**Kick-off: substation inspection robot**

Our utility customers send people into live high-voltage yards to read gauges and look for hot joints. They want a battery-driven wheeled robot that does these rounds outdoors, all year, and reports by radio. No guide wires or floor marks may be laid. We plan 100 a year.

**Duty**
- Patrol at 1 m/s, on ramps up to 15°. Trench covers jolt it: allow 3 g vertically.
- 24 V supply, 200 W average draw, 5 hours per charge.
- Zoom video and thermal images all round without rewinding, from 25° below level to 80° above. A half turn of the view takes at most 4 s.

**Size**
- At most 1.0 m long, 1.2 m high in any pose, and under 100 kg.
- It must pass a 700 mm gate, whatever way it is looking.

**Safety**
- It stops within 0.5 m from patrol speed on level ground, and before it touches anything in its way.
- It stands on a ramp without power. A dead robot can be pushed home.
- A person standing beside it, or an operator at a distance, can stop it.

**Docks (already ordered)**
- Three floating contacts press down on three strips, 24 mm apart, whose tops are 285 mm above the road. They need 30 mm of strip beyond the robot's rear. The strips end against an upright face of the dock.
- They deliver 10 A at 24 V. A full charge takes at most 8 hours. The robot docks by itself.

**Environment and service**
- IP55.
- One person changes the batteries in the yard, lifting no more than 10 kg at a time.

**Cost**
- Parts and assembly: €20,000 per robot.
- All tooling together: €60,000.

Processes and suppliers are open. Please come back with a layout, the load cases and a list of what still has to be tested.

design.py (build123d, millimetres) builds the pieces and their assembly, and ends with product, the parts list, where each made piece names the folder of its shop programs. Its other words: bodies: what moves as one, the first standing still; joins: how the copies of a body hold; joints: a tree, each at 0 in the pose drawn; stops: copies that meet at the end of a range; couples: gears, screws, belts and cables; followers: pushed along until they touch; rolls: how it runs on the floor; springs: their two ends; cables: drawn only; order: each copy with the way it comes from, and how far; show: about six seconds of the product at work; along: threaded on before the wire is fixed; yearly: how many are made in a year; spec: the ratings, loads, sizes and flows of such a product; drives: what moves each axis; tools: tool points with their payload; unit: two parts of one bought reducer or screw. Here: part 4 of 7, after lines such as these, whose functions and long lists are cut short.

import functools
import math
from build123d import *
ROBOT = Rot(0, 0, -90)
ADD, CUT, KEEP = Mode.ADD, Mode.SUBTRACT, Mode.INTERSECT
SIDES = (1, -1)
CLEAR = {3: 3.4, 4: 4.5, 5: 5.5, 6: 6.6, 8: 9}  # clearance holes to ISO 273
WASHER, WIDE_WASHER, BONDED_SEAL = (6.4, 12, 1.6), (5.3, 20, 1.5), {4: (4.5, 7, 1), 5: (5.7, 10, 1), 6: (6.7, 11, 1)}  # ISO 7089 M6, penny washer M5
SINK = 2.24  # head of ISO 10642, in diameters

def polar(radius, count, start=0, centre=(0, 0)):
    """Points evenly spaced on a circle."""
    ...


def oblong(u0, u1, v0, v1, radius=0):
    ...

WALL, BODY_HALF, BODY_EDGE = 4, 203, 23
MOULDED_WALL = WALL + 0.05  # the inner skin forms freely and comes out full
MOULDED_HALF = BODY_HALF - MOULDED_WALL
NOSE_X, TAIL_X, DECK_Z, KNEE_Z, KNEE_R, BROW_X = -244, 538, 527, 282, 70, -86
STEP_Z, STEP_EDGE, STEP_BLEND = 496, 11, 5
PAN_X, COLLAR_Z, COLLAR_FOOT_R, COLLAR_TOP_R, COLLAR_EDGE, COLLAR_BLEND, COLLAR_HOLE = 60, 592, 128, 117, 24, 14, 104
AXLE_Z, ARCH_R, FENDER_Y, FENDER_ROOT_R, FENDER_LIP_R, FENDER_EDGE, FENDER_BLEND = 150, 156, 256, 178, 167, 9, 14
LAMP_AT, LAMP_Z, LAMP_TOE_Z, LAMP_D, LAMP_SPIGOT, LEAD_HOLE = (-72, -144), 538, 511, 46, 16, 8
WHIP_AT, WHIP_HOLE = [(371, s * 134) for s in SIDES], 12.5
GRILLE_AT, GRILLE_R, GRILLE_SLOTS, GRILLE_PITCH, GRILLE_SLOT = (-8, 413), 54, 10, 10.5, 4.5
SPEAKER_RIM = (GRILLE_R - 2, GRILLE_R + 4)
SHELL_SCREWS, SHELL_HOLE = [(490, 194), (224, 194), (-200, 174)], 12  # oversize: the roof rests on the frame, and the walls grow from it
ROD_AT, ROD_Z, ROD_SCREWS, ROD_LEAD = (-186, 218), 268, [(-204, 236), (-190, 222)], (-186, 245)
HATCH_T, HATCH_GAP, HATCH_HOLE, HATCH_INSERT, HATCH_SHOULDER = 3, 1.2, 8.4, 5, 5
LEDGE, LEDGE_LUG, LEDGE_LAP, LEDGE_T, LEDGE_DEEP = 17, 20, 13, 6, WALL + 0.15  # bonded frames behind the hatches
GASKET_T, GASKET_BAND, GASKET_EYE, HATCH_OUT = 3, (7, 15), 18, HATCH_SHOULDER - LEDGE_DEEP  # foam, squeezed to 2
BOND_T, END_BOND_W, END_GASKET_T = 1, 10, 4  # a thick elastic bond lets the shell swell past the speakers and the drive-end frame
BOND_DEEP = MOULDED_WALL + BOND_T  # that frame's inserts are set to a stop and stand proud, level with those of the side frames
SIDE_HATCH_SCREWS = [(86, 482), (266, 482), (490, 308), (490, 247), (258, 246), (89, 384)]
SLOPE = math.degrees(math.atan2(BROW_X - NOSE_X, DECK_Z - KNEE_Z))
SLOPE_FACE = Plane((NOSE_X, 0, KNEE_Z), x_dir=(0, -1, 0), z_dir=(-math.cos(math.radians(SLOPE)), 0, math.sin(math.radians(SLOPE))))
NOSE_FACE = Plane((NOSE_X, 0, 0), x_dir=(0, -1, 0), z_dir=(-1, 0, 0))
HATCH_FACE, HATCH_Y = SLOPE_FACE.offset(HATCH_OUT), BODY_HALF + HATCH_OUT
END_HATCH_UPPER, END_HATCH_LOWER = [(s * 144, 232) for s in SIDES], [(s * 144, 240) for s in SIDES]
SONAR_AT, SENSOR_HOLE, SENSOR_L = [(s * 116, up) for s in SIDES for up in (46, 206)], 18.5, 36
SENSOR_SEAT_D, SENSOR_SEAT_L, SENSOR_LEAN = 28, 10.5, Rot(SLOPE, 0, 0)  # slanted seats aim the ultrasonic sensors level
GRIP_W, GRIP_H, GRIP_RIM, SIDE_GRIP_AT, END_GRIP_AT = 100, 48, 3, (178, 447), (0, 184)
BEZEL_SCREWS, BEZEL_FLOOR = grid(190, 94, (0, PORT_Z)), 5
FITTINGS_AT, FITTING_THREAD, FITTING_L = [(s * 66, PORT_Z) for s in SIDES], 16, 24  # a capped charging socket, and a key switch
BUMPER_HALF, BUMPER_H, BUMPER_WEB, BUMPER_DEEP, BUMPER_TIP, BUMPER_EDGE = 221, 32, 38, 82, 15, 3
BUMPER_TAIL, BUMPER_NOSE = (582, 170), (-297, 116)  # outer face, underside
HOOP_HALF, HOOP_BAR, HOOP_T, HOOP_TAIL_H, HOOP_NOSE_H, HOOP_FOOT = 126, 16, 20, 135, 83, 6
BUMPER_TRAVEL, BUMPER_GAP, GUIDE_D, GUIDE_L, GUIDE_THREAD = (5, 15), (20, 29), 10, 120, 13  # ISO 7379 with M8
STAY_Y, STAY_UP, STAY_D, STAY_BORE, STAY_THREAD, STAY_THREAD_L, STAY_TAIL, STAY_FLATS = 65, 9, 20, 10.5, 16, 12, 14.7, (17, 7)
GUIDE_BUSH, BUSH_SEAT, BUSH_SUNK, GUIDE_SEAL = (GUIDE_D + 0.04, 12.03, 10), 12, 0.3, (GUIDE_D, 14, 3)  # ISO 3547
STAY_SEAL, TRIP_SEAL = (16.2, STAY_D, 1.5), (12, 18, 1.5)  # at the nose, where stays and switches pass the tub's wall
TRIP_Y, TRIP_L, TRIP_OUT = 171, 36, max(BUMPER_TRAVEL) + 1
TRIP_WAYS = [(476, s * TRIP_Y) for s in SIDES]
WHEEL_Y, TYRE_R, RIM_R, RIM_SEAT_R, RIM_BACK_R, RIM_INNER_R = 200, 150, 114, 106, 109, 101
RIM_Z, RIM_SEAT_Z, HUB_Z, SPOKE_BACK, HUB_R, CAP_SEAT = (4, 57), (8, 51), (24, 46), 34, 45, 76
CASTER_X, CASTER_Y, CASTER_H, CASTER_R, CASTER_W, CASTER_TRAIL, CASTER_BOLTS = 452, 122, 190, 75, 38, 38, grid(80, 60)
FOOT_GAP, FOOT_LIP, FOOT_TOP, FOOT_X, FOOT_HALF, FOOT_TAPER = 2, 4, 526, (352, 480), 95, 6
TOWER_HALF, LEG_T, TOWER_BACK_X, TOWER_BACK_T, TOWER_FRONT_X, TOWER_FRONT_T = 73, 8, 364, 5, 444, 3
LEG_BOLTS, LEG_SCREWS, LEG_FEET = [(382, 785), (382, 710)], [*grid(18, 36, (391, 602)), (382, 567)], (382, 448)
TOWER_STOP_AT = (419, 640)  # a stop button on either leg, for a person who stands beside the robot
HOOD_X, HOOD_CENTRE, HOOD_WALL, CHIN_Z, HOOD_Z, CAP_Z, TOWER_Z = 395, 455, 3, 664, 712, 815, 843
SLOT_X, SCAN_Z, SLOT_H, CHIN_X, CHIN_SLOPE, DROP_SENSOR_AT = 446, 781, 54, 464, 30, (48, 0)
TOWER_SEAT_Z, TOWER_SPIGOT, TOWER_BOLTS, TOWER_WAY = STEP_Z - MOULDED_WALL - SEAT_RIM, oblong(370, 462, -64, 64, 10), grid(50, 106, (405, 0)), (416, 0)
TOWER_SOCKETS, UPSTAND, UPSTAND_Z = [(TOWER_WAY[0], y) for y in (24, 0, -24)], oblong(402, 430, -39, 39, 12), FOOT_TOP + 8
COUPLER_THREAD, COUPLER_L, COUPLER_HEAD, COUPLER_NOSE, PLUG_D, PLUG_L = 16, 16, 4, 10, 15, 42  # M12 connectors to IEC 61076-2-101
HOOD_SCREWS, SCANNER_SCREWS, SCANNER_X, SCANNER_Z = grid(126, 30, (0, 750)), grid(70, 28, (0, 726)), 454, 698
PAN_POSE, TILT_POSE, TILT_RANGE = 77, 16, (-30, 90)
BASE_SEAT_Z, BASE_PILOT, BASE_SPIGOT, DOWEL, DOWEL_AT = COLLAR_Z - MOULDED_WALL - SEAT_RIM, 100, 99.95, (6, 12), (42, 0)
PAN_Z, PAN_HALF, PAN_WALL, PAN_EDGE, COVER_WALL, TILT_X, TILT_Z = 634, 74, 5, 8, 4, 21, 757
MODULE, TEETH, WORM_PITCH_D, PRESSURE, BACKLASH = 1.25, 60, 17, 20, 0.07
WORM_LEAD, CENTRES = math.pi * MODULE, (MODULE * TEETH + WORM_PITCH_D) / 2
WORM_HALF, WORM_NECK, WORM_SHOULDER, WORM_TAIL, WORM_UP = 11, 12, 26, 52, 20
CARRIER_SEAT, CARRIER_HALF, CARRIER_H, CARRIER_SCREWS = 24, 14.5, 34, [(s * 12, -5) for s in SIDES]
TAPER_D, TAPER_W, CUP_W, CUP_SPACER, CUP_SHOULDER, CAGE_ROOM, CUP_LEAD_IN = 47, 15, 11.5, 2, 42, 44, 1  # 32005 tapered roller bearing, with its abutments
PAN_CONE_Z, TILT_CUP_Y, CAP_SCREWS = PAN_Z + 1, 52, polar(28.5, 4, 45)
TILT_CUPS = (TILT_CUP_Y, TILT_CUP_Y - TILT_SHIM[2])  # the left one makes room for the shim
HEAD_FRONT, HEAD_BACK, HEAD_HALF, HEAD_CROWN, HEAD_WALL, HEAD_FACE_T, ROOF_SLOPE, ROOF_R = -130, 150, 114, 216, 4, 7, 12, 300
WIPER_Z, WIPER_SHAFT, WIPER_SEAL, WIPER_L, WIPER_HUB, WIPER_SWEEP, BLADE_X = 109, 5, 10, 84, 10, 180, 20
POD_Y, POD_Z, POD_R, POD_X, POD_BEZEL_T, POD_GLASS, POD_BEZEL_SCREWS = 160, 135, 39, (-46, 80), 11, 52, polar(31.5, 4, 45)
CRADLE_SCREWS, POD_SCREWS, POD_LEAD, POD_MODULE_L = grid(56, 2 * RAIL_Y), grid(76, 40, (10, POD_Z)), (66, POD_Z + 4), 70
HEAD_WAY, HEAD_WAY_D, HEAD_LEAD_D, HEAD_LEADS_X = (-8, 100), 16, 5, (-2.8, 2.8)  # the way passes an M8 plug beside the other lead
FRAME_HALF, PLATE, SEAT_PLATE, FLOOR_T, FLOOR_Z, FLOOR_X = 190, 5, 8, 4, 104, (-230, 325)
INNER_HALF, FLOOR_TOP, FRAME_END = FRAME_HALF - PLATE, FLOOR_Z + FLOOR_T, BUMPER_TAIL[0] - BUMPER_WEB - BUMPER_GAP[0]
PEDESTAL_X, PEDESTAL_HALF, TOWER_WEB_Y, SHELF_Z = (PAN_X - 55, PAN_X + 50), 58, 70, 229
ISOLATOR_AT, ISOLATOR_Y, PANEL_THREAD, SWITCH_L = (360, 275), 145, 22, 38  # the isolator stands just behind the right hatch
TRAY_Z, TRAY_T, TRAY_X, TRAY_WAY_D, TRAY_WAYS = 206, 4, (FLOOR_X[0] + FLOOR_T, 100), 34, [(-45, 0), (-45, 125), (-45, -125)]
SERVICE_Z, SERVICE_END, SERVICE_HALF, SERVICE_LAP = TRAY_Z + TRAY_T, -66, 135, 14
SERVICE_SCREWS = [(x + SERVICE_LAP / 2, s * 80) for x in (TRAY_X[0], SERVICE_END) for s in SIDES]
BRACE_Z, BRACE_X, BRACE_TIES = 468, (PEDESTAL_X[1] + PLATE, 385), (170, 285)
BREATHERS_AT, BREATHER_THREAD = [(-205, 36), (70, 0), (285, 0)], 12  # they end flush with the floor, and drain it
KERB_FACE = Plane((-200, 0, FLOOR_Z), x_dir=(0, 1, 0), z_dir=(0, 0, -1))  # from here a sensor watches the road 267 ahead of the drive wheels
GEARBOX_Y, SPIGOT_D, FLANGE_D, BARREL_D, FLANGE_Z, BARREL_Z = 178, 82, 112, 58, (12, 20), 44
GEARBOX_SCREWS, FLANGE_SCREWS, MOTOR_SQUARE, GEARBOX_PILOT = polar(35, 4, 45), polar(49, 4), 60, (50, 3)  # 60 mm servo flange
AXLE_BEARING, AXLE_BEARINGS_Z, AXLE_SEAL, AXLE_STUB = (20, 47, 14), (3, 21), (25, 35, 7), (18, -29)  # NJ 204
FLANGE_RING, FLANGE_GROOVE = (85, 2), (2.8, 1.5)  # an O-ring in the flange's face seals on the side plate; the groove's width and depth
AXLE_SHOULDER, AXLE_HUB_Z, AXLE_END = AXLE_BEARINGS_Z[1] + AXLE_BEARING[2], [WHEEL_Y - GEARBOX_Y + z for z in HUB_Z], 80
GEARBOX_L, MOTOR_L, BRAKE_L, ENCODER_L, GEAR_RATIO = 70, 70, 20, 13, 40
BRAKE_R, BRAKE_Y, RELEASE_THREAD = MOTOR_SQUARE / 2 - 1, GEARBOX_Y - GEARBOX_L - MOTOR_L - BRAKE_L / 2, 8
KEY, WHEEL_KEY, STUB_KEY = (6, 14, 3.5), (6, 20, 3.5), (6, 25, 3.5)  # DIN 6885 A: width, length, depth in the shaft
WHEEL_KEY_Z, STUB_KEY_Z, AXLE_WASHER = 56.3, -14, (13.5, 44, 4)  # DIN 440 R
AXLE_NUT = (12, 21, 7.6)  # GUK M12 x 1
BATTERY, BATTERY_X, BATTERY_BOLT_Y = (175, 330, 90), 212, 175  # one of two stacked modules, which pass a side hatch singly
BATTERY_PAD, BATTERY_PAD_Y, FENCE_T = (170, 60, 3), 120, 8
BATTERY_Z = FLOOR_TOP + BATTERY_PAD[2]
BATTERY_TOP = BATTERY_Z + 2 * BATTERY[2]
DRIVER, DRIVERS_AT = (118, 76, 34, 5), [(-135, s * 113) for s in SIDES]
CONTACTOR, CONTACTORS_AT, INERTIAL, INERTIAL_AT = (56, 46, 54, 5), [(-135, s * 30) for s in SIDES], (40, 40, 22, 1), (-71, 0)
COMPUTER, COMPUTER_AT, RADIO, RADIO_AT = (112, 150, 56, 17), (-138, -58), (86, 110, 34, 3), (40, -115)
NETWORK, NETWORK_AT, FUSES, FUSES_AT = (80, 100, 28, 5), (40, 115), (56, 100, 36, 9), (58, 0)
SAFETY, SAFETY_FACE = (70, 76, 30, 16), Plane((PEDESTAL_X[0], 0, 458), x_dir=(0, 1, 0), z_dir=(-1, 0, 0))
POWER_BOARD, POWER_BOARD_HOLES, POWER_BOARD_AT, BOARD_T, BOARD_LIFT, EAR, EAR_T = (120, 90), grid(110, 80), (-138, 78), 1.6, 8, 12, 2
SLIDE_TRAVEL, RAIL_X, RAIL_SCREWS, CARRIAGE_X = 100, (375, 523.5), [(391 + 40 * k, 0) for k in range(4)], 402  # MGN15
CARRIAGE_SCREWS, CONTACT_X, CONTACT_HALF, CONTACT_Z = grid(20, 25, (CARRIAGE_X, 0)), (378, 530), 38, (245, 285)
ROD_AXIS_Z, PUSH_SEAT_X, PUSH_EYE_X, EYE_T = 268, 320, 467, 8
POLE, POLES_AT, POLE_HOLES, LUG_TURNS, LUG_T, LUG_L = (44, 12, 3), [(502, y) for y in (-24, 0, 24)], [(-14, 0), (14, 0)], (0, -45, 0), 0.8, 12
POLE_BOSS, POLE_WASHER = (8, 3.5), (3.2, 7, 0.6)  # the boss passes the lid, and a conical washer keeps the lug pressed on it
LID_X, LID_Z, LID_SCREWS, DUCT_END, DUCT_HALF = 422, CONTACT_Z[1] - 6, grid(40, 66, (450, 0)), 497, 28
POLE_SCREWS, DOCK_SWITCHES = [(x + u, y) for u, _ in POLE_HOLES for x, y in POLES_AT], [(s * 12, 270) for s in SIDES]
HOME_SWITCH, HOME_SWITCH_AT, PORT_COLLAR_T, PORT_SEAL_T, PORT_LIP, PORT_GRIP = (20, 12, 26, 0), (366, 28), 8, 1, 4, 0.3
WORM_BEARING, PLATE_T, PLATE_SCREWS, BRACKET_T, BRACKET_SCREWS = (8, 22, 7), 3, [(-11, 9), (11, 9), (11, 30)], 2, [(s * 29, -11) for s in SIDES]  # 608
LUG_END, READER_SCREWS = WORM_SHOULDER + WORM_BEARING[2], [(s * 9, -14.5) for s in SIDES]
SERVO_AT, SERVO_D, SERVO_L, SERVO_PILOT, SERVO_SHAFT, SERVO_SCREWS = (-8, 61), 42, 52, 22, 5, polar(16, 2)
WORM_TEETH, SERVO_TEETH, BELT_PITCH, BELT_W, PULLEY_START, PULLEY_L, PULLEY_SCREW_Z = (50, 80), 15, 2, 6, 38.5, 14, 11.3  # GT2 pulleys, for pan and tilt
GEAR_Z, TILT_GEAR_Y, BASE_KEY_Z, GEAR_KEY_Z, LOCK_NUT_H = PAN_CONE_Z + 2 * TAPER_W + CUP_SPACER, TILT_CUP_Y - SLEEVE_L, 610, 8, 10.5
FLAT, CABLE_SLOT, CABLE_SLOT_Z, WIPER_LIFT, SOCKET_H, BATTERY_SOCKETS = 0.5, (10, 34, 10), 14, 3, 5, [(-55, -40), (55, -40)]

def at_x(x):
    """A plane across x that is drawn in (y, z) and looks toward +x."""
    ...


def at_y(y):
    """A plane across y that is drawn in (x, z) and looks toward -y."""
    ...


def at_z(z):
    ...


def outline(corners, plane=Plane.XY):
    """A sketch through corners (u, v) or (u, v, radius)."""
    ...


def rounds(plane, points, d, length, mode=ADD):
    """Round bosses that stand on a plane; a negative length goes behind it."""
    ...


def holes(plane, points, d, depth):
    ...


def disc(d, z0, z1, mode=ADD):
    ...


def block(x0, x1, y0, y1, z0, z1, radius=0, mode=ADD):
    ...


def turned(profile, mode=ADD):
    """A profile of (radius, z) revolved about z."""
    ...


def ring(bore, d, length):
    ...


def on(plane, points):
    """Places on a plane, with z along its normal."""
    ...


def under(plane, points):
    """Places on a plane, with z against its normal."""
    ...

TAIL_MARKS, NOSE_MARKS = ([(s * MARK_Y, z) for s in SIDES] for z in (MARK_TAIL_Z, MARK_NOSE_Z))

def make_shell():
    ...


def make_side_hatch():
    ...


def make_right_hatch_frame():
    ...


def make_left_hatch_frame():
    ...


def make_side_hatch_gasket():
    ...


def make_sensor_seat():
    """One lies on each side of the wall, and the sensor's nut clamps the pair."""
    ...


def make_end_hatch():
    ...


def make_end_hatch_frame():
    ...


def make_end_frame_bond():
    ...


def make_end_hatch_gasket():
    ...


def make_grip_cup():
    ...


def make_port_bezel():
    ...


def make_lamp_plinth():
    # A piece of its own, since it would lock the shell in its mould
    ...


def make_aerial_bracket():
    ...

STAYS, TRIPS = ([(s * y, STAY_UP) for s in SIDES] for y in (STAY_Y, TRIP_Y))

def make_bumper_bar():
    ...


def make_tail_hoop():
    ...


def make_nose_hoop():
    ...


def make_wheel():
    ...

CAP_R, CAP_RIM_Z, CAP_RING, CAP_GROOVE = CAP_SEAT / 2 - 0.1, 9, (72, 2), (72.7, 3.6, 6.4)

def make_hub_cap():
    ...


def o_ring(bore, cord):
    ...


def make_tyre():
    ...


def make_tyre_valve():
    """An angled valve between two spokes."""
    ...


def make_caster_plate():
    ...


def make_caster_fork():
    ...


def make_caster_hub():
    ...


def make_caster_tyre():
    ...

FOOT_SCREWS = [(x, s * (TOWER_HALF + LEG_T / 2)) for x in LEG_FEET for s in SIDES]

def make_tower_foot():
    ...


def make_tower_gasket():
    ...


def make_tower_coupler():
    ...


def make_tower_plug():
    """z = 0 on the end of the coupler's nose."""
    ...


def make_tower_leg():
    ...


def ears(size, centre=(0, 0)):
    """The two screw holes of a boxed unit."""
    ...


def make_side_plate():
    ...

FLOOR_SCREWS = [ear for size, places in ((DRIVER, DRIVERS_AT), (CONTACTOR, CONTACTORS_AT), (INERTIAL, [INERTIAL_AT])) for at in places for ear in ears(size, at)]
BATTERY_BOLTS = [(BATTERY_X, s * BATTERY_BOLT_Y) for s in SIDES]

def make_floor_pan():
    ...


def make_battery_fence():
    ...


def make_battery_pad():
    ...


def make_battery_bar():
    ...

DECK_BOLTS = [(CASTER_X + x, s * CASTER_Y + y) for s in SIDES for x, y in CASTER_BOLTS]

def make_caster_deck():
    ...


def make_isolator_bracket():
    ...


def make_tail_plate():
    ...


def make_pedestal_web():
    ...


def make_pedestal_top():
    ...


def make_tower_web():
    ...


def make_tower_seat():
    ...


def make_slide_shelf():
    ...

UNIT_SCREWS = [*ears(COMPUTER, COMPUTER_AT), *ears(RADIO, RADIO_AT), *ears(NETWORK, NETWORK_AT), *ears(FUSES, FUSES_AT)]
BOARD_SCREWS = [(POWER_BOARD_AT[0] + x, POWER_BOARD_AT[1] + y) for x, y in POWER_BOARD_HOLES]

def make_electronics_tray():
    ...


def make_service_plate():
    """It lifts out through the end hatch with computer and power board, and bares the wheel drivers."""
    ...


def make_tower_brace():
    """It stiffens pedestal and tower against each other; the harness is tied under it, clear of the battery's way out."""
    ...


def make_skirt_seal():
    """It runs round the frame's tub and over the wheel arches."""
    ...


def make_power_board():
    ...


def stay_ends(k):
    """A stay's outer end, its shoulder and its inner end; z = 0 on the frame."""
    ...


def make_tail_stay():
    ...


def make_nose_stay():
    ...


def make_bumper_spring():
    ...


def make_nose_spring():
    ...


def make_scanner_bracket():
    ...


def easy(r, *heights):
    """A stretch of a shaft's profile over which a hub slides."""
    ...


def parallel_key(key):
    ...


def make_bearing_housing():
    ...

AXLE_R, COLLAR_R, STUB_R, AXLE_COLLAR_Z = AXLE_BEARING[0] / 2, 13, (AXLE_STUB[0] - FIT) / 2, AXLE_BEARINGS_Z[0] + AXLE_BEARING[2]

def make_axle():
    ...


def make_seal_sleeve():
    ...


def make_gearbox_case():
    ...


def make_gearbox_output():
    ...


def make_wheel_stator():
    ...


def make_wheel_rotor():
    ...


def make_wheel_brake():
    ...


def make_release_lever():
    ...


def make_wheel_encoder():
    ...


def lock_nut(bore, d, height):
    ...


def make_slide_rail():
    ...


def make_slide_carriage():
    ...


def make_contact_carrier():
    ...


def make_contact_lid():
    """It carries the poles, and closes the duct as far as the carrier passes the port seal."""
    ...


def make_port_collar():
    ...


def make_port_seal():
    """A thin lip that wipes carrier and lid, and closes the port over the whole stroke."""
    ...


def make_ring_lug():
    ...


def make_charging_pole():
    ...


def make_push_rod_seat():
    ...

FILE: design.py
PISTON_X = (PUSH_SEAT_X + 20, PUSH_SEAT_X + 26)


def make_push_rod_case():
    with BuildPart() as case:
        extrude(outline(oblong(-9, 9, -9, 9, 3), at_x(PUSH_SEAT_X + 11)), 121)
        extrude(outline(oblong(-10, 10, 0, 27, 6), at_x(PUSH_SEAT_X + 11)), 62)
        block(PUSH_SEAT_X - 5, PUSH_SEAT_X + 11, -5, 5, -EYE_T / 2, EYE_T / 2)
        holes(Plane.XY.offset(-EYE_T), [(PUSH_SEAT_X, 0)], 4.2, 2 * EYE_T)
        holes(at_x(PISTON_X[0]), [(0, 0)], 13.1, PISTON_X[1] - PISTON_X[0] + SLIDE_TRAVEL)
        holes(at_x(PISTON_X[0]), [(0, 0)], 8.1, 120)
    return case.part


def make_push_rod():
    with BuildPart() as rod:
        rounds(at_x(PISTON_X[0]), [(0, 0)], 13, PISTON_X[1] - PISTON_X[0])
        rounds(at_x(PISTON_X[0]), [(0, 0)], 7.95, PUSH_EYE_X - PISTON_X[0])
        block(PUSH_EYE_X - 6, PUSH_EYE_X + 5, -5, 5, -EYE_T / 2, EYE_T / 2)
        holes(Plane.XY.offset(-EYE_T), [(PUSH_EYE_X, 0)], 4.2, 2 * EYE_T)
    return rod.part

# ---------------------------------------------------------------- bought units


def boxed(size, fins=0):
    """A cased unit with an ear at each end, fins on top and sockets beside them."""
    length, width, height, count = size
    with BuildPart() as unit:
        block(-length / 2, length / 2, -width / 2, width / 2, 0, height, 2)
        block(-length / 2 - EAR, length / 2 + EAR, -width / 3, width / 3, 0, EAR_T, 2)
        holes(Plane.XY, ears(size), CLEAR[4], EAR_T)
        if fins:
            with Locations((-8, 0, height)), GridLocations(1, (width - 8) / fins, 1, fins):
                Box(length - 24, (width - 8) / fins / 2, 12, mode=CUT)
        if count:
            with Locations(*sockets(size)):
                Box(11, 8, SOCKET_H, align=(Align.CENTER, Align.CENTER, Align.MAX))
    return unit.part


def sockets(size, at=(0, 0), z=0):
    """The mouths of a unit's sockets, from its left side to its right; a second row stands at its other end."""
    length, width, height, count = size
    rows = SIDES if count > width / 8 else SIDES[:1]
    row = count // len(rows)
    return [(at[0] + s * (length / 2 - 9), at[1] + (k - (row - 1) / 2) * width / (row + 0.5), z + height + SOCKET_H) for s in rows for k in range(row)]


def make_home_switch():
    with BuildPart() as switch:
        add(boxed(HOME_SWITCH))
        rounds(at_x(0), [(0, HOME_SWITCH[2] - 5)], 4, CONTACT_X[0] - HOME_SWITCH_AT[0])  # the plunger stays pressed by 2 of its 4 mm
    return switch.part


def make_battery():
    length, width, height = BATTERY
    with BuildPart() as battery:
        block(-length / 2, length / 2, -width / 2, width / 2, 0, height, 6)
        rounds(at_z(height), BATTERY_SOCKETS, 24, 10)
        holes(Plane.XY, BATTERY_SOCKETS, 24.4, 10)  # plugs onto the module below
        for y in (s * (width / 2 - 55) for s in SIDES):  # sunken handles, gripped from above
            block(-55, 55, y - 35, y + 35, height - 34, height, 8, CUT)
            block(-55, 55, y - 8, y + 8, height - 9, height)
    return battery.part


def make_scanner():
    with BuildPart() as scanner:
        extrude(outline([(HOOD_X - SCANNER_X, -50), (50, -50, 24), (50, 50, 24), (HOOD_X - SCANNER_X, 50)], at_z(SCANNER_Z)), 54)
        turned([(0, SCANNER_Z + 54), (48, SCANNER_Z + 54), (44, SCAN_Z + 22), (47, SCAN_Z + 27), (47, SCAN_Z + 48, 5), (0, SCAN_Z + 48)])
        holes(at_x(HOOD_X - SCANNER_X), SCANNER_SCREWS, 5, 8)
    return scanner.part


def lathed(profile):
    """A round bought part, from its profile between the two ends of its axis."""
    with BuildPart() as part:
        turned([(0, profile[0][1]), *profile, (0, profile[-1][1])])
    return part.part


def make_socket_cap():
    return lathed([(12.5, 0), (12.5, 10), (10.5, 10), (10.5, 2)])


def make_dock_switch():
    return lathed([(4, -20), (4, 0), (5.5, 0), (5.5, 1.5), (2, 1.5), (2, 3.5)])


def make_breather():
    return lathed([(BREATHER_THREAD / 2, -FLOOR_T), (BREATHER_THREAD / 2, 0), (9, 0), (9, 6, 2)])


def make_drop_sensor():
    return lathed([(8, -8), (8, 0), (10, 0), (10, 4, 1), (6, 4), (6, 3)])


def make_speaker():
    inner, outer = SPEAKER_RIM
    return lathed([(30, -36), (30, -22), (22, -22), (GRILLE_R, -3), (outer, -3), (outer, 0), (inner, 0), (16, -15), (8, -11)])


def make_dome_lamp():
    return lathed([(LAMP_SPIGOT / 2, -9), (LAMP_SPIGOT / 2, 0), (LAMP_D / 2 + 0.8, 0), (LAMP_D / 2 + 0.8, 3.5), (LAMP_D / 2, 3.5), (LAMP_D / 2, 25, 21)])


def make_sonar():
    return lathed([(9, -SENSOR_L), (9, 0), (12, 0), (12, 2.5, 1), (8, 2.5), (8, 1.5)])


def make_kerb_sensor():
    return lathed([(9, -SENSOR_L), (9, 0), (12, 0), (12, 2.5, 1), (6, 2.5), (6, 2)])


def make_charge_socket():
    return lathed([(FITTING_THREAD / 2, -FITTING_L), (FITTING_THREAD / 2, 0), (11, 0), (11, 2), (10, 2), (10, 7, 2)])


def make_key_switch():
    with BuildPart() as switch:
        add(lathed([(FITTING_THREAD / 2, -FITTING_L), (FITTING_THREAD / 2, 0), (9.5, 0), (9.5, 3, 1)]))
        block(-0.8, 0.8, -3.5, 3.5, -8, 3, mode=CUT)
    return switch.part


def make_aerial_socket():
    return lathed([(6, -16), (6, 0), (11, 0), (11, 2), (8, 2), (8, 7), (10, 7), (10, 22), (4, 22), (4, 12)])


def make_whip_aerial():
    coils = [point for z in (112, 186) for point in ((1, z), (2.2, z + 2), (2.2, z + 16), (1, z + 18))]
    return lathed([(4, 14), (4, 22), (9, 22), (8, 40), (4, 52), (1.6, 56), (1, 70), *coils, (1, 246), (2, 247), (2, 254)])


def make_rod_aerial():
    return lathed([(4, -12), (4, 0), (6.5, 0), (6.5, 28), (4, 58), (4, 76), (2.8, 80), (2.5, 156, 2)])


def make_stop_button():
    return lathed([(PANEL_THREAD / 2, -SWITCH_L), (PANEL_THREAD / 2, 0), (14, 0), (14, 14), (9, 14), (9, 18), (20, 18), (20, 26, 6)])


def make_bumper_switch():
    return lathed([(6, TRIP_OUT + TRIP_L), (6, TRIP_OUT), (3.05, TRIP_OUT), (3.05, 2 * TRIP_OUT + 8)])


def make_bumper_plunger():
    return lathed([(3, 0, 1), (3, TRIP_OUT + 8)])


def make_isolator():
    with BuildPart() as isolator:
        turned([(0, -SWITCH_L), (PANEL_THREAD / 2, -SWITCH_L), (PANEL_THREAD / 2, 0), (24, 0), (24, 22), (0, 22)])
        block(-22, 22, -5, 5, 22, 38, 4)
    return isolator.part


# ---------------------------------------------------------------- standard parts

CAP_HEAD, BUTTON_HEAD, KEY_SIZE = {3: 5.5, 4: 7, 5: 8.5, 6: 10, 8: 13}, {3: 5.7, 4: 7.6, 5: 9.5, 6: 10.5}, {3: 2, 4: 2.5, 5: 3, 6: 4, 8: 6}


def hexagon(flats, z0, z1, mode=ADD):
    extrude(outline(polar(flats / math.sqrt(3), 6), at_z(z0)), z1 - z0, mode=mode)


@functools.cache
def screw(name):
    """A screw by its catalogue name; the head bears on z = 0."""
    kind, size = name.split()
    d, length = map(float, size.lstrip("M").split("x"))
    shank = [(0, -length), (0.38 * d, -length), (d / 2, 0.12 * d - length)]
    if kind == "ISO4762":
        head = [(d / 2, 0), (CAP_HEAD[d] / 2, 0), (CAP_HEAD[d] / 2, 0.9 * d), (0.45 * CAP_HEAD[d], d)]
    elif kind == "ISO7380":
        head = [(d / 2, 0), (BUTTON_HEAD[d] / 2, 0), (BUTTON_HEAD[d] / 2, 0.08 * d), (0.45 * BUTTON_HEAD[d], 0.22 * d), (0.42 * d, 0.55 * d)]
    elif kind == "ISO10642":
        head = [(d / 2, (1 - SINK) * d / 2), (SINK * d / 2, 0)]
    elif kind == "TAPPING":
        shank, head = [(0, -length), (0.1 * d, -length), (d / 2, 0.8 * d - length)], [(d / 2, 0), (0.95 * d, 0), (0.95 * d, 0.48 * d), (0.64 * d, 0.83 * d)]
    else:
        head = [(d / 2, 0)]
    top = head[-1][1]
    with BuildPart() as part:
        turned([*shank, *head, (0, top)])
        if kind == "ISO4017":
            hexagon(CAP_HEAD[d], 0, 0.66 * d)
        elif kind != "ROD":
            hexagon(d / 2 if kind in ("TAPPING", "ISO4026") else KEY_SIZE[d], top - 0.45 * d, top, CUT)
    return part.part


def nut(d, flats, height, collar=0):
    with BuildPart() as part:
        hexagon(flats, 0, height)
        if collar:
            disc(0.9 * flats, height, height + collar)
        disc(d, 0, height + collar, CUT)
    return part.part


def make_hatch_screw():
    """The shoulder seats on the insert and sets the gasket's squeeze."""
    with BuildPart() as part:
        turned([(0, -HATCH_SHOULDER - LEDGE_T), (2, -HATCH_SHOULDER - LEDGE_T), (2, -HATCH_SHOULDER), (2.5, -HATCH_SHOULDER), (2.5, 0), (6, 0), (6, 2.2, 1.6), (0, 2.2)])
        hexagon(KEY_SIZE[4], 0, 2.2, CUT)
    return part.part


def guide_screw(length):
    """A shoulder screw to ISO 7379; the shoulder seats on z = 0."""
    with BuildPart() as part:
        turned([(0, -GUIDE_THREAD), (4, -GUIDE_THREAD), (4, 0), *easy(GUIDE_D / 2, 0, length), (8, length), (8, length + 7, 0.6), (0, length + 7)])
        hexagon(5, length + 3, length + 7, CUT)
    return part.part


def insert(d, length):
    with BuildPart() as part:
        turned(oblong(d / 2, d / 2 + 0.5, -length, 0))
    return part.part


def grommet(cable_d, hole):
    """A sealing plug round one cable."""
    return ring(cable_d, 1.1 * hole, 6)


def twin_grommet(hole, length):
    """A sealing plug round the head's two leads."""
    with BuildPart() as part:
        disc(1.04 * hole, 0, length)
        holes(Plane.XY, [(x, 0) for x in HEAD_LEADS_X], HEAD_LEAD_D, length)
    return part.part


def make_tray_grommet():
    r = TRAY_WAY_D / 2
    with BuildPart() as part:
        turned([(r - 2, 1.5), (r + 2, 1.5), (r + 2, 0), (r, 0), (r, -TRAY_T), (r + 2, -TRAY_T), (r + 2, -TRAY_T - 1.5), (r - 2, -TRAY_T - 1.5)])
    return part.part


def inner_ring(bore, d, width):
    return ring(bore, bore + 0.32 * (d - bore), width)


def outer_ring(bore, d, width):
    inner = (bore + 0.32 * (d - bore)) / 2 + 0.03
    with BuildPart() as part:
        turned([(inner, 0), (d / 2 - 0.3, 0), (d / 2, 0.3), (d / 2, width - 0.3), (d / 2 - 0.3, width), (inner, width)])
    return part.part


def lip_seal(shaft, d, width):
    with BuildPart() as seal:
        turned([(shaft / 2, 0), (shaft / 2 + 0.8, 0), (shaft / 2 + 1, width - 1.2), (d / 2 - 1, width - 1.2),
                (d / 2 - 1, 0), (d / 2, 0), (d / 2, width), (shaft / 2 + 0.3, width), (shaft / 2, 1.5)])
    return seal.part


# ---------------------------------------------------------------- places

FLIP = Rot(180, 0, 0)
BASE = Pos(PAN_X, 0, 0)
PAN = BASE * Rot(0, 0, PAN_POSE)
HEAD = PAN * Pos(TILT_X, 0, TILT_Z) * Rot(0, TILT_POSE, 0)
TILT_SHAFT = HEAD * Plane.XZ.location * Rot(0, 0, 180)
TILT_ENDS = [PAN * Pos(TILT_X, 0, TILT_Z) * Rot(-90 * s, 0, 0) for s in SIDES]
DRIVES = [Pos(0, s * GEARBOX_Y, AXLE_Z) * Rot(-90 * s, 0, 0) for s in SIDES]
WHEELS = [drive * Pos(0, 0, WHEEL_Y - GEARBOX_Y) for drive in DRIVES]
CASTERS = [Pos(CASTER_X, s * CASTER_Y, 0) for s in SIDES]
CASTER_AXLES = [caster * Pos(CASTER_TRAIL, 0, CASTER_R) * Rot(-90, 0, 0) for caster in CASTERS]
BUMPERS = [Pos(BUMPER_TAIL[0], 0, BUMPER_TAIL[1]), Pos(BUMPER_NOSE[0], 0, BUMPER_NOSE[1]) * Rot(0, 0, 180)]
GUIDES, TRIP_SWITCHES = ([place * spot for place in BUMPERS for spot in under(at_x(-BUMPER_WEB), points)] for points in (STAYS, TRIPS))
BUMPER_WALLS = [wall for wall in zip(BUMPER_GAP, (PLATE, FLOOR_T)) for _ in SIDES]  # how far off the frame is, and how thick
STAY_SEATS, TRIP_SEATS = ([place * Pos(0, 0, off) * FLIP for place, (off, _) in zip(places, BUMPER_WALLS)] for places in (GUIDES, TRIP_SWITCHES))
STAY_NUTS, TRIP_NUTS = ([place * Pos(0, 0, off + t) for place, (off, t) in zip(places, BUMPER_WALLS)] for places in (GUIDES, TRIP_SWITCHES))
STAY_MOUTHS = [seat * Pos(0, 0, stay_ends(k // 2)[0] - BUSH_SUNK) * FLIP for k, seat in enumerate(STAY_SEATS)]
BUSHES = [place * Pos(0, 0, BUSH_SUNK) for mouth, guide in zip(STAY_MOUTHS, GUIDES) for place in (mouth * Pos(0, 0, GUIDE_SEAL[2]), guide * Pos(0, 0, GUIDE_L) * FLIP)]
OUTER_SEATS = on(HATCH_FACE, SONAR_AT) + [KERB_FACE.location]
INNER_SEATS = [place * Pos(0, t * math.tan(math.radians(SLOPE)), -t) * FLIP for place, t in zip(OUTER_SEATS, [HATCH_T] * 4 + [FLOOR_T])]
SENSORS, SENSOR_NUTS = ([place * SENSOR_LEAN * Pos(0, 0, SENSOR_SEAT_L) for place in seats] for seats in (OUTER_SEATS, INNER_SEATS))
COUPLERS = on(at_z(UPSTAND_Z), TOWER_SOCKETS)
HOOP = Pos(-BUMPER_EDGE - HOOP_T, 0, BUMPER_H) * Plane.YZ.location
SETS = [PAN * Plane((-CENTRES, 0, PAN_Z + CARRIER_SEAT), x_dir=(0, 1, 0), z_dir=(0, 0, 1)).location,
        PAN * Plane((TILT_X, PAN_HALF - CARRIER_SEAT, TILT_Z - CENTRES), x_dir=(-1, 0, 0), z_dir=(0, -1, 0)).location]
WORMS = [place * Plane.YZ.location * Pos(0, WORM_UP) * Rot(0, 0, 180 + TEETH * turn) for place, turn in zip(SETS, (-PAN_POSE, -TILT_POSE))]
SERVOS = [place * at_x(-LUG_END).location * Pos(*SERVO_AT) for place in SETS]
WORM_PULLEYS = [worm * Pos(0, 0, -PULLEY_START) * FLIP for worm in WORMS]
SERVO_PULLEYS = [servo * Pos(0, 0, LUG_END - PULLEY_START) * FLIP for servo in SERVOS]
BELT = at_x(-PULLEY_START - 1.3 - BELT_W).location
GEARS = [BASE * Pos(0, 0, GEAR_Z), TILT_SHAFT * Pos(0, 0, -TILT_GEAR_Y)]
TAPERS = [BASE * Pos(0, 0, PAN_CONE_Z), GEARS[0] * FLIP, *[end * Pos(0, 0, seat + TAPER_W) * FLIP for end, seat in zip(TILT_ENDS, TILT_CUPS)]]
PODS = [HEAD * Plane((POD_X[0], s * POD_Y, POD_Z), x_dir=(0, s, 0), z_dir=(-1, 0, 0)).location for s in SIDES]
WIPER = HEAD * Plane((HEAD_FRONT - WIPER_LIFT, 0, WIPER_Z), x_dir=(0, 1, 0), z_dir=(-1, 0, 0)).location
BOARD_TOP, DOG = SERVICE_Z + BOARD_LIFT + BOARD_T, SETS[0] * Pos(0, 0, CARRIER_H + BRACKET_T)
LUGS = [Pos(*at, CONTACT_Z[1] - POLE[2] - POLE_BOSS[1]) * Rot(0, 0, turn) for at, turn in zip(POLE_SCREWS, LUG_TURNS)]


def flanks(y, points):
    """Places at (x, z) on the right side and on the left, with z outward."""
    return under(at_y(y), points) + on(at_y(-y), points)


def end_hatch_places(depth):
    return on(SLOPE_FACE.offset(-depth), END_HATCH_UPPER) + on(NOSE_FACE.offset(-depth), END_HATCH_LOWER)


def faces_at(y, t):
    """Where a flat piece of thickness t lies on the right side and on the left, with its outside at y."""
    return [at_y(y).location, at_y(t - y).location]


def up(*heights):
    return [Pos(0, 0, z) for z in heights]


def each(part, *layers):
    """Copies of a part; each list of places lies within those of the list before."""
    places = functools.reduce(lambda outer, inner: [a * b for a in outer for b in inner], layers, [ROBOT])
    return [place * part for place in places]


GROMMETS = [HEAD * place for place in flanks(HEAD_HALF - HEAD_WALL, [POD_LEAD])] + under(at_y(BODY_HALF - 3), [ROD_LEAD])
GROMMETS += on(at_z(CASTER_H - 0.5), TRIP_WAYS)

# Machine screws carry a nylon patch that locks and seals their thread.
SCREWS = {
    "Shell screw": "ISO7380 M5x20", "Aerial bracket screw": "TAPPING 3.5x13", "Bezel screw": "TAPPING 3.5x13",
    "Caster bolt": "ISO4762 M8x20", "Gearbox screw": "ISO4762 M5x30", "Flange screw": "ISO4762 M5x14", "Battery rod": "ROD M6x210",
    "Floor screw": "ISO7380 M4x6", "Unit screw": "ISO7380 M4x6", "Relay screw": "ISO7380 M4x8", "Tray screw": "ISO7380 M4x8", "Power board screw": "ISO4762 M3x14",
    "Rail screw": "ISO4762 M3x10", "Carriage screw": "ISO7380 M3x12", "Pole screw": "ISO10642 M3x16", "Lid screw": "ISO10642 M3x16",
    "Seat screw": "ISO4762 M4x50", "Eye screw": "ISO4762 M4x20", "Home switch screw": "ISO7380 M4x6",
    "Tower bolt": "ISO4762 M6x50", "Foot screw": "ISO4762 M4x20", "Leg bolt": "ISO4762 M6x20", "Leg screw": "ISO7380 M3x12",
    "Tower back screw": "ISO7380 M5x12", "Scanner screw": "ISO7380 M5x12", "Hood screw": "TAPPING 3.5x13",
    "Base bolt": "ISO4017 M8x40", "Slip ring screw": "ISO7380 M3x10", "Dog screw": "ISO7380 M3x8", "Cap screw": "ISO10642 M3x16",
    "Carrier screw": "ISO4762 M5x25", "Motor plate screw": "ISO7380 M3x8", "Servo screw": "ISO7380 M3x8",
    "Bracket screw": "ISO7380 M3x6", "Reader screw": "ISO7380 M3x6", "Worm set screw": "ISO4026 M3x4",
    "Servo set screw": "ISO4026 M3x4", "Pan cover screw": "ISO4762 M4x12", "Head board screw": "ISO7380 M3x20",
    "Hub screw": "ISO4762 M3x16", "Stop screw": "ISO4762 M4x12", "Cheek bolt": "ISO4762 M5x25",
    "Cheek cover screw": "ISO4762 M4x20", "Cradle screw": "ISO10642 M5x20", "Sled screw": "ISO4762 M4x12",
    "Module screw": "ISO7380 M3x6", "Sled unit screw": "ISO7380 M4x6", "Camera back screw": "ISO4762 M4x12", "Pod screw": "ISO10642 M4x14",
    "Pod bezel screw": "ISO7380 M3x12", "Pod cap screw": "ISO10642 M3x12", "Shade screw": "ISO7380 M4x12", "Wiper set screw": "ISO4026 M3x4",
    "Pod set screw": "ISO4026 M4x16", "Wiper screw": "ISO7380 M3x5", "Wiper motor screw": "ISO10642 M3x12", "Test screw": "ISO7380 M4x6",
}


def screws(name, *layers):
    return each(screw(SCREWS[name]), *layers)


if __name__ == "__main__":
    assembly = Compound(children=[
        ROBOT * make_floor_pan(),  # Floor pan-1
        *each(make_side_plate(), faces_at(FRAME_HALF, PLATE)),  # Side plate
        ROBOT * Pos(BATTERY_X, 0, FLOOR_TOP) * make_battery_fence(),  # Battery fence-1
        ROBOT * Pos(0, 0, CASTER_H) * make_caster_deck(),  # Caster deck-1
        ROBOT * at_y(ISOLATOR_Y).location * make_isolator_bracket(),  # Isolator bracket-1
        ROBOT * at_x(FRAME_END - PLATE).location * make_tail_plate(),  # Tail plate-1
        *each(make_pedestal_web(), [at_x(x).location for x in PEDESTAL_X]),  # Pedestal web
        ROBOT * Pos(PAN_X, 0, BASE_SEAT_Z - SEAT_PLATE) * make_pedestal_top(),  # Pedestal top-1
        *each(make_tower_web(), faces_at(TOWER_WEB_Y + PLATE, PLATE)),  # Tower web
        ROBOT * Pos(0, 0, SHELF_Z - PLATE) * make_slide_shelf(),  # Slide shelf-1
        ROBOT * Pos(0, 0, TOWER_SEAT_Z - SEAT_PLATE) * make_tower_seat(),  # Tower seat-1
        *each(ring(5.3, 14, MOULDED_HALF - FRAME_HALF), flanks(FRAME_HALF, SHELL_SCREWS)),  # Shell spacer
        ROBOT * Pos(0, 0, BRACE_Z) * make_tower_brace(),  # Tower brace-1
        ROBOT * make_skirt_seal(),  # Skirt seal-1

        *each(make_bearing_housing(), DRIVES),  # Bearing housing
        *each(o_ring(*FLANGE_RING), DRIVES, up(FLANGE_Z[0] + FLANGE_GROOVE[1] / 2)),  # Flange ring
        *each(make_axle(), DRIVES),  # Axle
        *each(inner_ring(*AXLE_BEARING), DRIVES, up(*AXLE_BEARINGS_Z)),  # Axle bearing inner
        *each(outer_ring(*AXLE_BEARING), DRIVES, up(*AXLE_BEARINGS_Z)),  # Axle bearing outer
        *each(lip_seal(*AXLE_SEAL), DRIVES, up(BARREL_Z - AXLE_SEAL[2])),  # Axle seal
        *each(make_seal_sleeve(), DRIVES, up(AXLE_SHOULDER)),  # Seal sleeve
        *each(parallel_key(STUB_KEY), DRIVES, [Pos(AXLE_STUB[0] / 2, 0, STUB_KEY_Z)]),  # Gearbox key
        *each(parallel_key(WHEEL_KEY), DRIVES, [Pos(AXLE_R, 0, WHEEL_KEY_Z)]),  # Wheel key
        *each(make_gearbox_case(), DRIVES),  # Wheel gearbox
        *each(make_gearbox_output(), DRIVES),  # Wheel gearbox output
        *each(make_wheel_stator(), DRIVES),  # Wheel motor stator
        *each(make_wheel_rotor(), DRIVES),  # Wheel motor rotor
        *each(make_wheel_brake(), DRIVES, up(-GEARBOX_L - MOTOR_L - BRAKE_L)),  # Wheel brake
        *each(make_release_lever(), on(at_z(AXLE_Z + BRAKE_R), [(0, s * BRAKE_Y) for s in SIDES])),  # Release lever
        *each(make_wheel_encoder(), DRIVES, up(-GEARBOX_L - MOTOR_L - BRAKE_L - ENCODER_L)),  # Wheel encoder
        *each(ring(*BONDED_SEAL[5]), DRIVES, on(at_z(FLANGE_Z[1]), GEARBOX_SCREWS)),  # Gearbox washer
        *screws("Gearbox screw", DRIVES, on(at_z(FLANGE_Z[1] + BONDED_SEAL[5][2]), GEARBOX_SCREWS)),  # Gearbox screw
        *screws("Flange screw", DRIVES, on(at_z(FLANGE_Z[1]), FLANGE_SCREWS)),  # Flange screw
        *each(make_wheel(), WHEELS),  # Wheel
        *each(make_tyre(), WHEELS),  # Tyre
        *each(make_tyre_valve(), WHEELS),  # Tyre valve
        *each(ring(*AXLE_WASHER), WHEELS, up(HUB_Z[1])),  # Axle washer
        *each(lock_nut(*AXLE_NUT), WHEELS, up(HUB_Z[1] + AXLE_WASHER[2])),  # Axle nut
        *each(make_hub_cap(), WHEELS, up(RIM_Z[1] - CAP_RIM_Z)),  # Hub cap
        *each(o_ring(*CAP_RING), WHEELS, up(RIM_Z[1] - CAP_RIM_Z + sum(CAP_GROOVE[1:]) / 2)),  # Cap ring

        *each(make_caster_plate(), CASTERS),  # Caster plate
        *each(make_caster_fork(), CASTERS),  # Caster fork
        *each(make_caster_hub(), CASTER_AXLES),  # Caster hub
        *each(make_caster_tyre(), CASTER_AXLES),  # Caster tyre
        *screws("Caster bolt", on(at_z(CASTER_H + PLATE), DECK_BOLTS)),  # Caster bolt
        *each(nut(8, 13, 6.8, 2.4), under(at_z(CASTER_H - 4), DECK_BOLTS)),  # Caster nut

        *each(make_battery_pad(), [Pos(BATTERY_X, s * BATTERY_PAD_Y, FLOOR_TOP) for s in SIDES]),  # Battery pad
        *each(make_battery(), [Pos(BATTERY_X, 0, BATTERY_Z)], up(0, BATTERY[2])),  # Battery
        *each(make_socket_cap(), [Pos(BATTERY_X, 0, BATTERY_Z)], on(Plane.XY, BATTERY_SOCKETS)),  # Socket cap
        ROBOT * Pos(BATTERY_X, 0, BATTERY_TOP) * make_battery_bar(),  # Battery bar-1
        *screws("Battery rod", under(at_z(FLOOR_Z - 10), BATTERY_BOLTS)),  # Battery rod
        *each(nut(6, 10, 5.2, 1.8), on(at_z(BATTERY_TOP + PLATE), BATTERY_BOLTS) + under(at_z(FLOOR_Z - BONDED_SEAL[6][2]), BATTERY_BOLTS)),  # Battery nut
        *each(ring(*BONDED_SEAL[6]), under(at_z(FLOOR_Z), BATTERY_BOLTS)),  # Floor washer
        *each(nut(6, 10, 3.2), on(at_z(FLOOR_TOP + FENCE_T), BATTERY_BOLTS)),  # Jam nut
        *each(boxed(DRIVER, 8), on(at_z(FLOOR_TOP), DRIVERS_AT)),  # Wheel driver
        *each(boxed(CONTACTOR), on(at_z(FLOOR_TOP), CONTACTORS_AT)),  # Contactor
        ROBOT * Pos(*INERTIAL_AT, FLOOR_TOP) * boxed(INERTIAL),  # Inertial unit-1
        *screws("Floor screw", on(at_z(FLOOR_TOP + EAR_T), FLOOR_SCREWS)),  # Floor screw
        ROBOT * Pos(0, 0, TRAY_Z - TRAY_T) * make_electronics_tray(),  # Electronics tray-1
        *each(make_tray_grommet(), on(at_z(TRAY_Z), TRAY_WAYS)),  # Tray grommet
        ROBOT * Pos(0, 0, TRAY_Z) * make_service_plate(),  # Service plate-1
        *screws("Tray screw", on(at_z(SERVICE_Z), SERVICE_SCREWS)),  # Tray screw
        *each(make_breather(), under(at_z(FLOOR_Z), BREATHERS_AT)),  # Breather
        ROBOT * Pos(*COMPUTER_AT, SERVICE_Z) * boxed(COMPUTER, 16),  # Computer-1
        ROBOT * Pos(*RADIO_AT, TRAY_Z) * boxed(RADIO, 10),  # Wireless bridge-1
        ROBOT * Pos(*NETWORK_AT, TRAY_Z) * boxed(NETWORK),  # Ethernet hub-1
        ROBOT * Pos(*FUSES_AT, TRAY_Z) * boxed(FUSES),  # Fuse box-1
        *screws("Unit screw", on(at_z(SERVICE_Z + EAR_T), UNIT_SCREWS[:2]) + on(at_z(TRAY_Z + EAR_T), UNIT_SCREWS[2:])),  # Unit screw
        ROBOT * SAFETY_FACE.location * boxed(SAFETY),  # Safety relay-1
        *screws("Relay screw", on(SAFETY_FACE.offset(EAR_T), ears(SAFETY))),  # Relay screw

        *each(ring(3.2, 6, BOARD_LIFT), on(at_z(SERVICE_Z), BOARD_SCREWS)),  # Board spacer
        ROBOT * Pos(*POWER_BOARD_AT, SERVICE_Z + BOARD_LIFT) * make_power_board(),  # Power board-1
        *screws("Power board screw", on(at_z(BOARD_TOP), BOARD_SCREWS)),  # Power board screw
        *each(make_isolator(), under(at_y(ISOLATOR_Y), [ISOLATOR_AT])),  # Isolator switch
        *each(make_stop_button(), under(at_x(FLOOR_X[0]), NOSE_MARKS) + flanks(TOWER_HALF + LEG_T, [TOWER_STOP_AT])),  # Stop button
        *each(nut(PANEL_THREAD, 27, 5), on(at_y(ISOLATOR_Y - PLATE), [ISOLATOR_AT]) + on(at_x(FLOOR_X[0] + FLOOR_T), NOSE_MARKS)
              + on(at_y(TOWER_HALF - TOWER_FRONT_T), [TOWER_STOP_AT]) + under(at_y(TOWER_FRONT_T - TOWER_HALF), [TOWER_STOP_AT])),  # Panel nut

        ROBOT * Pos(0, 0, SHELF_Z) * make_slide_rail(),  # Slide rail-1
        ROBOT * Pos(0, 0, SHELF_Z) * make_slide_carriage(),  # Slide carriage-1
        *screws("Rail screw", on(at_z(SHELF_Z + 5.5), RAIL_SCREWS)),  # Rail screw
        ROBOT * make_contact_carrier(),  # Contact carrier-1
        ROBOT * make_contact_lid(),  # Contact lid-1
        *screws("Lid screw", on(at_z(CONTACT_Z[1]), LID_SCREWS)),  # Lid screw
        ROBOT * at_x(TAIL_X - MOULDED_WALL - PORT_COLLAR_T).location * make_port_collar(),  # Port collar-1
        ROBOT * at_x(TAIL_X - MOULDED_WALL - PORT_COLLAR_T - PORT_SEAL_T).location * make_port_seal(),  # Port seal-1
        *screws("Carriage screw", on(at_z(CONTACT_Z[0] + 8), CARRIAGE_SCREWS)),  # Carriage screw
        *each(make_charging_pole(), on(at_z(CONTACT_Z[1] - POLE[2]), POLES_AT)),  # Charging pole
        *screws("Pole screw", on(at_z(CONTACT_Z[1]), POLE_SCREWS)),  # Pole screw
        *each(make_ring_lug(), LUGS),  # Ring lug
        *each(ring(*POLE_WASHER), LUGS, up(-LUG_T), [FLIP]),  # Pole washer
        *each(nut(3, 5.5, 2.4, 1.6), LUGS, up(-LUG_T - POLE_WASHER[2]), [FLIP]),  # Pole nut
        *each(make_dock_switch(), on(at_x(CONTACT_X[1]), DOCK_SWITCHES)),  # Dock switch
        ROBOT * Pos(0, 0, ROD_AXIS_Z) * make_push_rod_case(),  # Push rod case-1
        ROBOT * Pos(0, 0, ROD_AXIS_Z) * make_push_rod(),  # Push rod-1
        ROBOT * Pos(PUSH_SEAT_X, 0, SHELF_Z) * make_push_rod_seat(),  # Push rod seat-1
        *screws("Seat screw", [Pos(PUSH_SEAT_X, 0, ROD_AXIS_Z + EYE_T / 2)]),  # Seat screw
        *screws("Eye screw", [Pos(PUSH_EYE_X, 0, ROD_AXIS_Z + EYE_T / 2)]),  # Eye screw
        ROBOT * Pos(*HOME_SWITCH_AT, SHELF_Z) * make_home_switch(),  # Home switch-1
        *screws("Home switch screw", on(at_z(SHELF_Z + EAR_T), ears(HOME_SWITCH, HOME_SWITCH_AT))),  # Home switch screw

        ROBOT * make_shell(),  # Shell-1
        *each(ring(*WIDE_WASHER), flanks(BODY_HALF, SHELL_SCREWS)),  # Shell washer
        *screws("Shell screw", flanks(BODY_HALF + WIDE_WASHER[2], SHELL_SCREWS)),  # Shell screw
        ROBOT * make_right_hatch_frame(),  # Right hatch frame-1
        ROBOT * make_left_hatch_frame(),  # Left hatch frame-1
        *each(make_side_hatch_gasket(), faces_at(BODY_HALF - LEDGE_DEEP + GASKET_T, GASKET_T)),  # Side hatch gasket
        *each(make_side_hatch(), faces_at(HATCH_Y, HATCH_T)),  # Side hatch
        *each(make_hatch_screw(), flanks(HATCH_Y, SIDE_HATCH_SCREWS) + end_hatch_places(-HATCH_OUT)),  # Hatch screw
        *each(insert(4, LEDGE_T), flanks(BODY_HALF - LEDGE_DEEP, SIDE_HATCH_SCREWS) + end_hatch_places(LEDGE_DEEP)),  # Hatch insert
        ROBOT * make_end_frame_bond(),  # End frame bond-1
        ROBOT * make_end_hatch_frame(),  # End hatch frame-1
        ROBOT * make_end_hatch_gasket(),  # End hatch gasket-1
        ROBOT * make_end_hatch(),  # End hatch-1
        *each(make_grip_cup(), [Pos(SIDE_GRIP_AT[0], s * HATCH_Y, SIDE_GRIP_AT[1]) * Rot(90, 90 + 90 * s, 0) for s in SIDES] + on(HATCH_FACE, [END_GRIP_AT])),  # Grip cup
        *each(make_sensor_seat(), OUTER_SEATS + INNER_SEATS),  # Sensor seat
        *each(make_sonar(), SENSORS[:4]),  # Ultrasonic sensor
        ROBOT * SENSORS[4] * make_kerb_sensor(),  # Kerb sensor-1
        *each(nut(18, 24, 4), SENSOR_NUTS),  # Sensor nut
        ROBOT * at_x(TAIL_X).location * make_port_bezel(),  # Port bezel-1
        *screws("Bezel screw", on(at_x(TAIL_X + BEZEL_FLOOR), BEZEL_SCREWS)),  # Bezel screw
        *each(make_charge_socket(), on(at_x(TAIL_X + BEZEL_FLOOR), FITTINGS_AT[:1])),  # Charge socket
        *each(make_key_switch(), on(at_x(TAIL_X + BEZEL_FLOOR), FITTINGS_AT[1:])),  # Key switch
        *each(nut(FITTING_THREAD, 19, 4), under(at_x(TAIL_X - MOULDED_WALL), FITTINGS_AT)),  # Fitting nut
        *each(ring(*[2 * r for r in SPEAKER_RIM], BOND_T), flanks(BODY_HALF - BOND_DEEP, [GRILLE_AT])),  # Speaker bond
        *each(make_speaker(), flanks(BODY_HALF - BOND_DEEP, [GRILLE_AT])),  # Speaker
        ROBOT * make_lamp_plinth(),  # Lamp plinth-1
        ROBOT * Pos(*LAMP_AT, LAMP_Z) * make_dome_lamp(),  # Dome lamp-1
        ROBOT * make_aerial_bracket(),  # Aerial bracket-1
        *screws("Aerial bracket screw", on(at_y(MOULDED_HALF), ROD_SCREWS)),  # Aerial bracket screw
        ROBOT * Pos(*ROD_AT, ROD_Z) * insert(8, 12),  # Aerial insert-1
        ROBOT * Pos(*ROD_AT, ROD_Z) * make_rod_aerial(),  # Rod aerial-1
        *each(make_aerial_socket(), on(at_z(STEP_Z), WHIP_AT)),  # Aerial socket
        *each(nut(12, 16, 3), under(at_z(STEP_Z - MOULDED_WALL), WHIP_AT)),  # Aerial nut
        *each(make_whip_aerial(), on(at_z(STEP_Z), WHIP_AT)),  # Whip aerial

        *each(make_bumper_bar(), BUMPERS),  # Bumper bar
        ROBOT * BUMPERS[0] * HOOP * make_tail_hoop(),  # Tail hoop-1
        ROBOT * BUMPERS[1] * HOOP * make_nose_hoop(),  # Nose hoop-1
        *each(make_tail_stay(), STAY_SEATS[:2]),  # Tail stay
        *each(make_nose_stay(), STAY_SEATS[2:]),  # Nose stay
        *each(nut(STAY_THREAD, 19, 4), STAY_NUTS),  # Stay nut
        *each(ring(*STAY_SEAL), STAY_SEATS[2:]),  # Stay seal
        *each(ring(*GUIDE_BUSH), BUSHES),  # Guide bush
        *each(lip_seal(*GUIDE_SEAL), STAY_MOUTHS),  # Guide seal
        *each(make_bumper_spring(), GUIDES[:2]),  # Bumper spring
        *each(make_nose_spring(), GUIDES[2:]),  # Nose spring
        *each(guide_screw(GUIDE_L), GUIDES[:2]),  # Tail guide screw
        *each(guide_screw(GUIDE_L), GUIDES[2:]),  # Nose guide screw
        *each(make_bumper_switch(), TRIP_SWITCHES),  # Bumper switch
        *each(make_bumper_plunger(), TRIP_SWITCHES),  # Bumper plunger
        *each(ring(*TRIP_SEAL), TRIP_SEATS[2:]),  # Switch seal
        *each(nut(12, 16, 3), TRIP_SEATS[:2] + [seat * Pos(0, 0, TRIP_SEAL[2]) for seat in TRIP_SEATS[2:]] + TRIP_NUTS),  # Switch nut

        ROBOT * Pos(0, 0, STEP_Z) * make_tower_gasket(),  # Tower gasket-1
        ROBOT * make_tower_foot(),  # Tower foot-1
        *each(make_tower_coupler(), COUPLERS),  # Tower coupler
        *each(make_tower_plug(), COUPLERS, [Pos(0, 0, COUPLER_HEAD + COUPLER_NOSE), Pos(0, 0, -COUPLER_L - COUPLER_NOSE) * FLIP]),  # Tower plug
        *each(ring(*BONDED_SEAL[6]), on(at_z(FOOT_TOP), TOWER_BOLTS)),  # Tower washer
        *screws("Tower bolt", on(at_z(FOOT_TOP + BONDED_SEAL[6][2]), TOWER_BOLTS)),  # Tower bolt
        *each(make_tower_leg(), faces_at(TOWER_HALF + LEG_T, LEG_T)),  # Tower leg
        *screws("Foot screw", under(at_z(FOOT_TOP - 12), FOOT_SCREWS)),  # Foot screw
        ROBOT * make_scanner_bracket(),  # Scanner bracket-1
        *each(ring(*WASHER), flanks(TOWER_HALF + LEG_T, LEG_BOLTS)),  # Leg washer
        *screws("Leg bolt", flanks(TOWER_HALF + LEG_T + WASHER[2], LEG_BOLTS)),  # Leg bolt
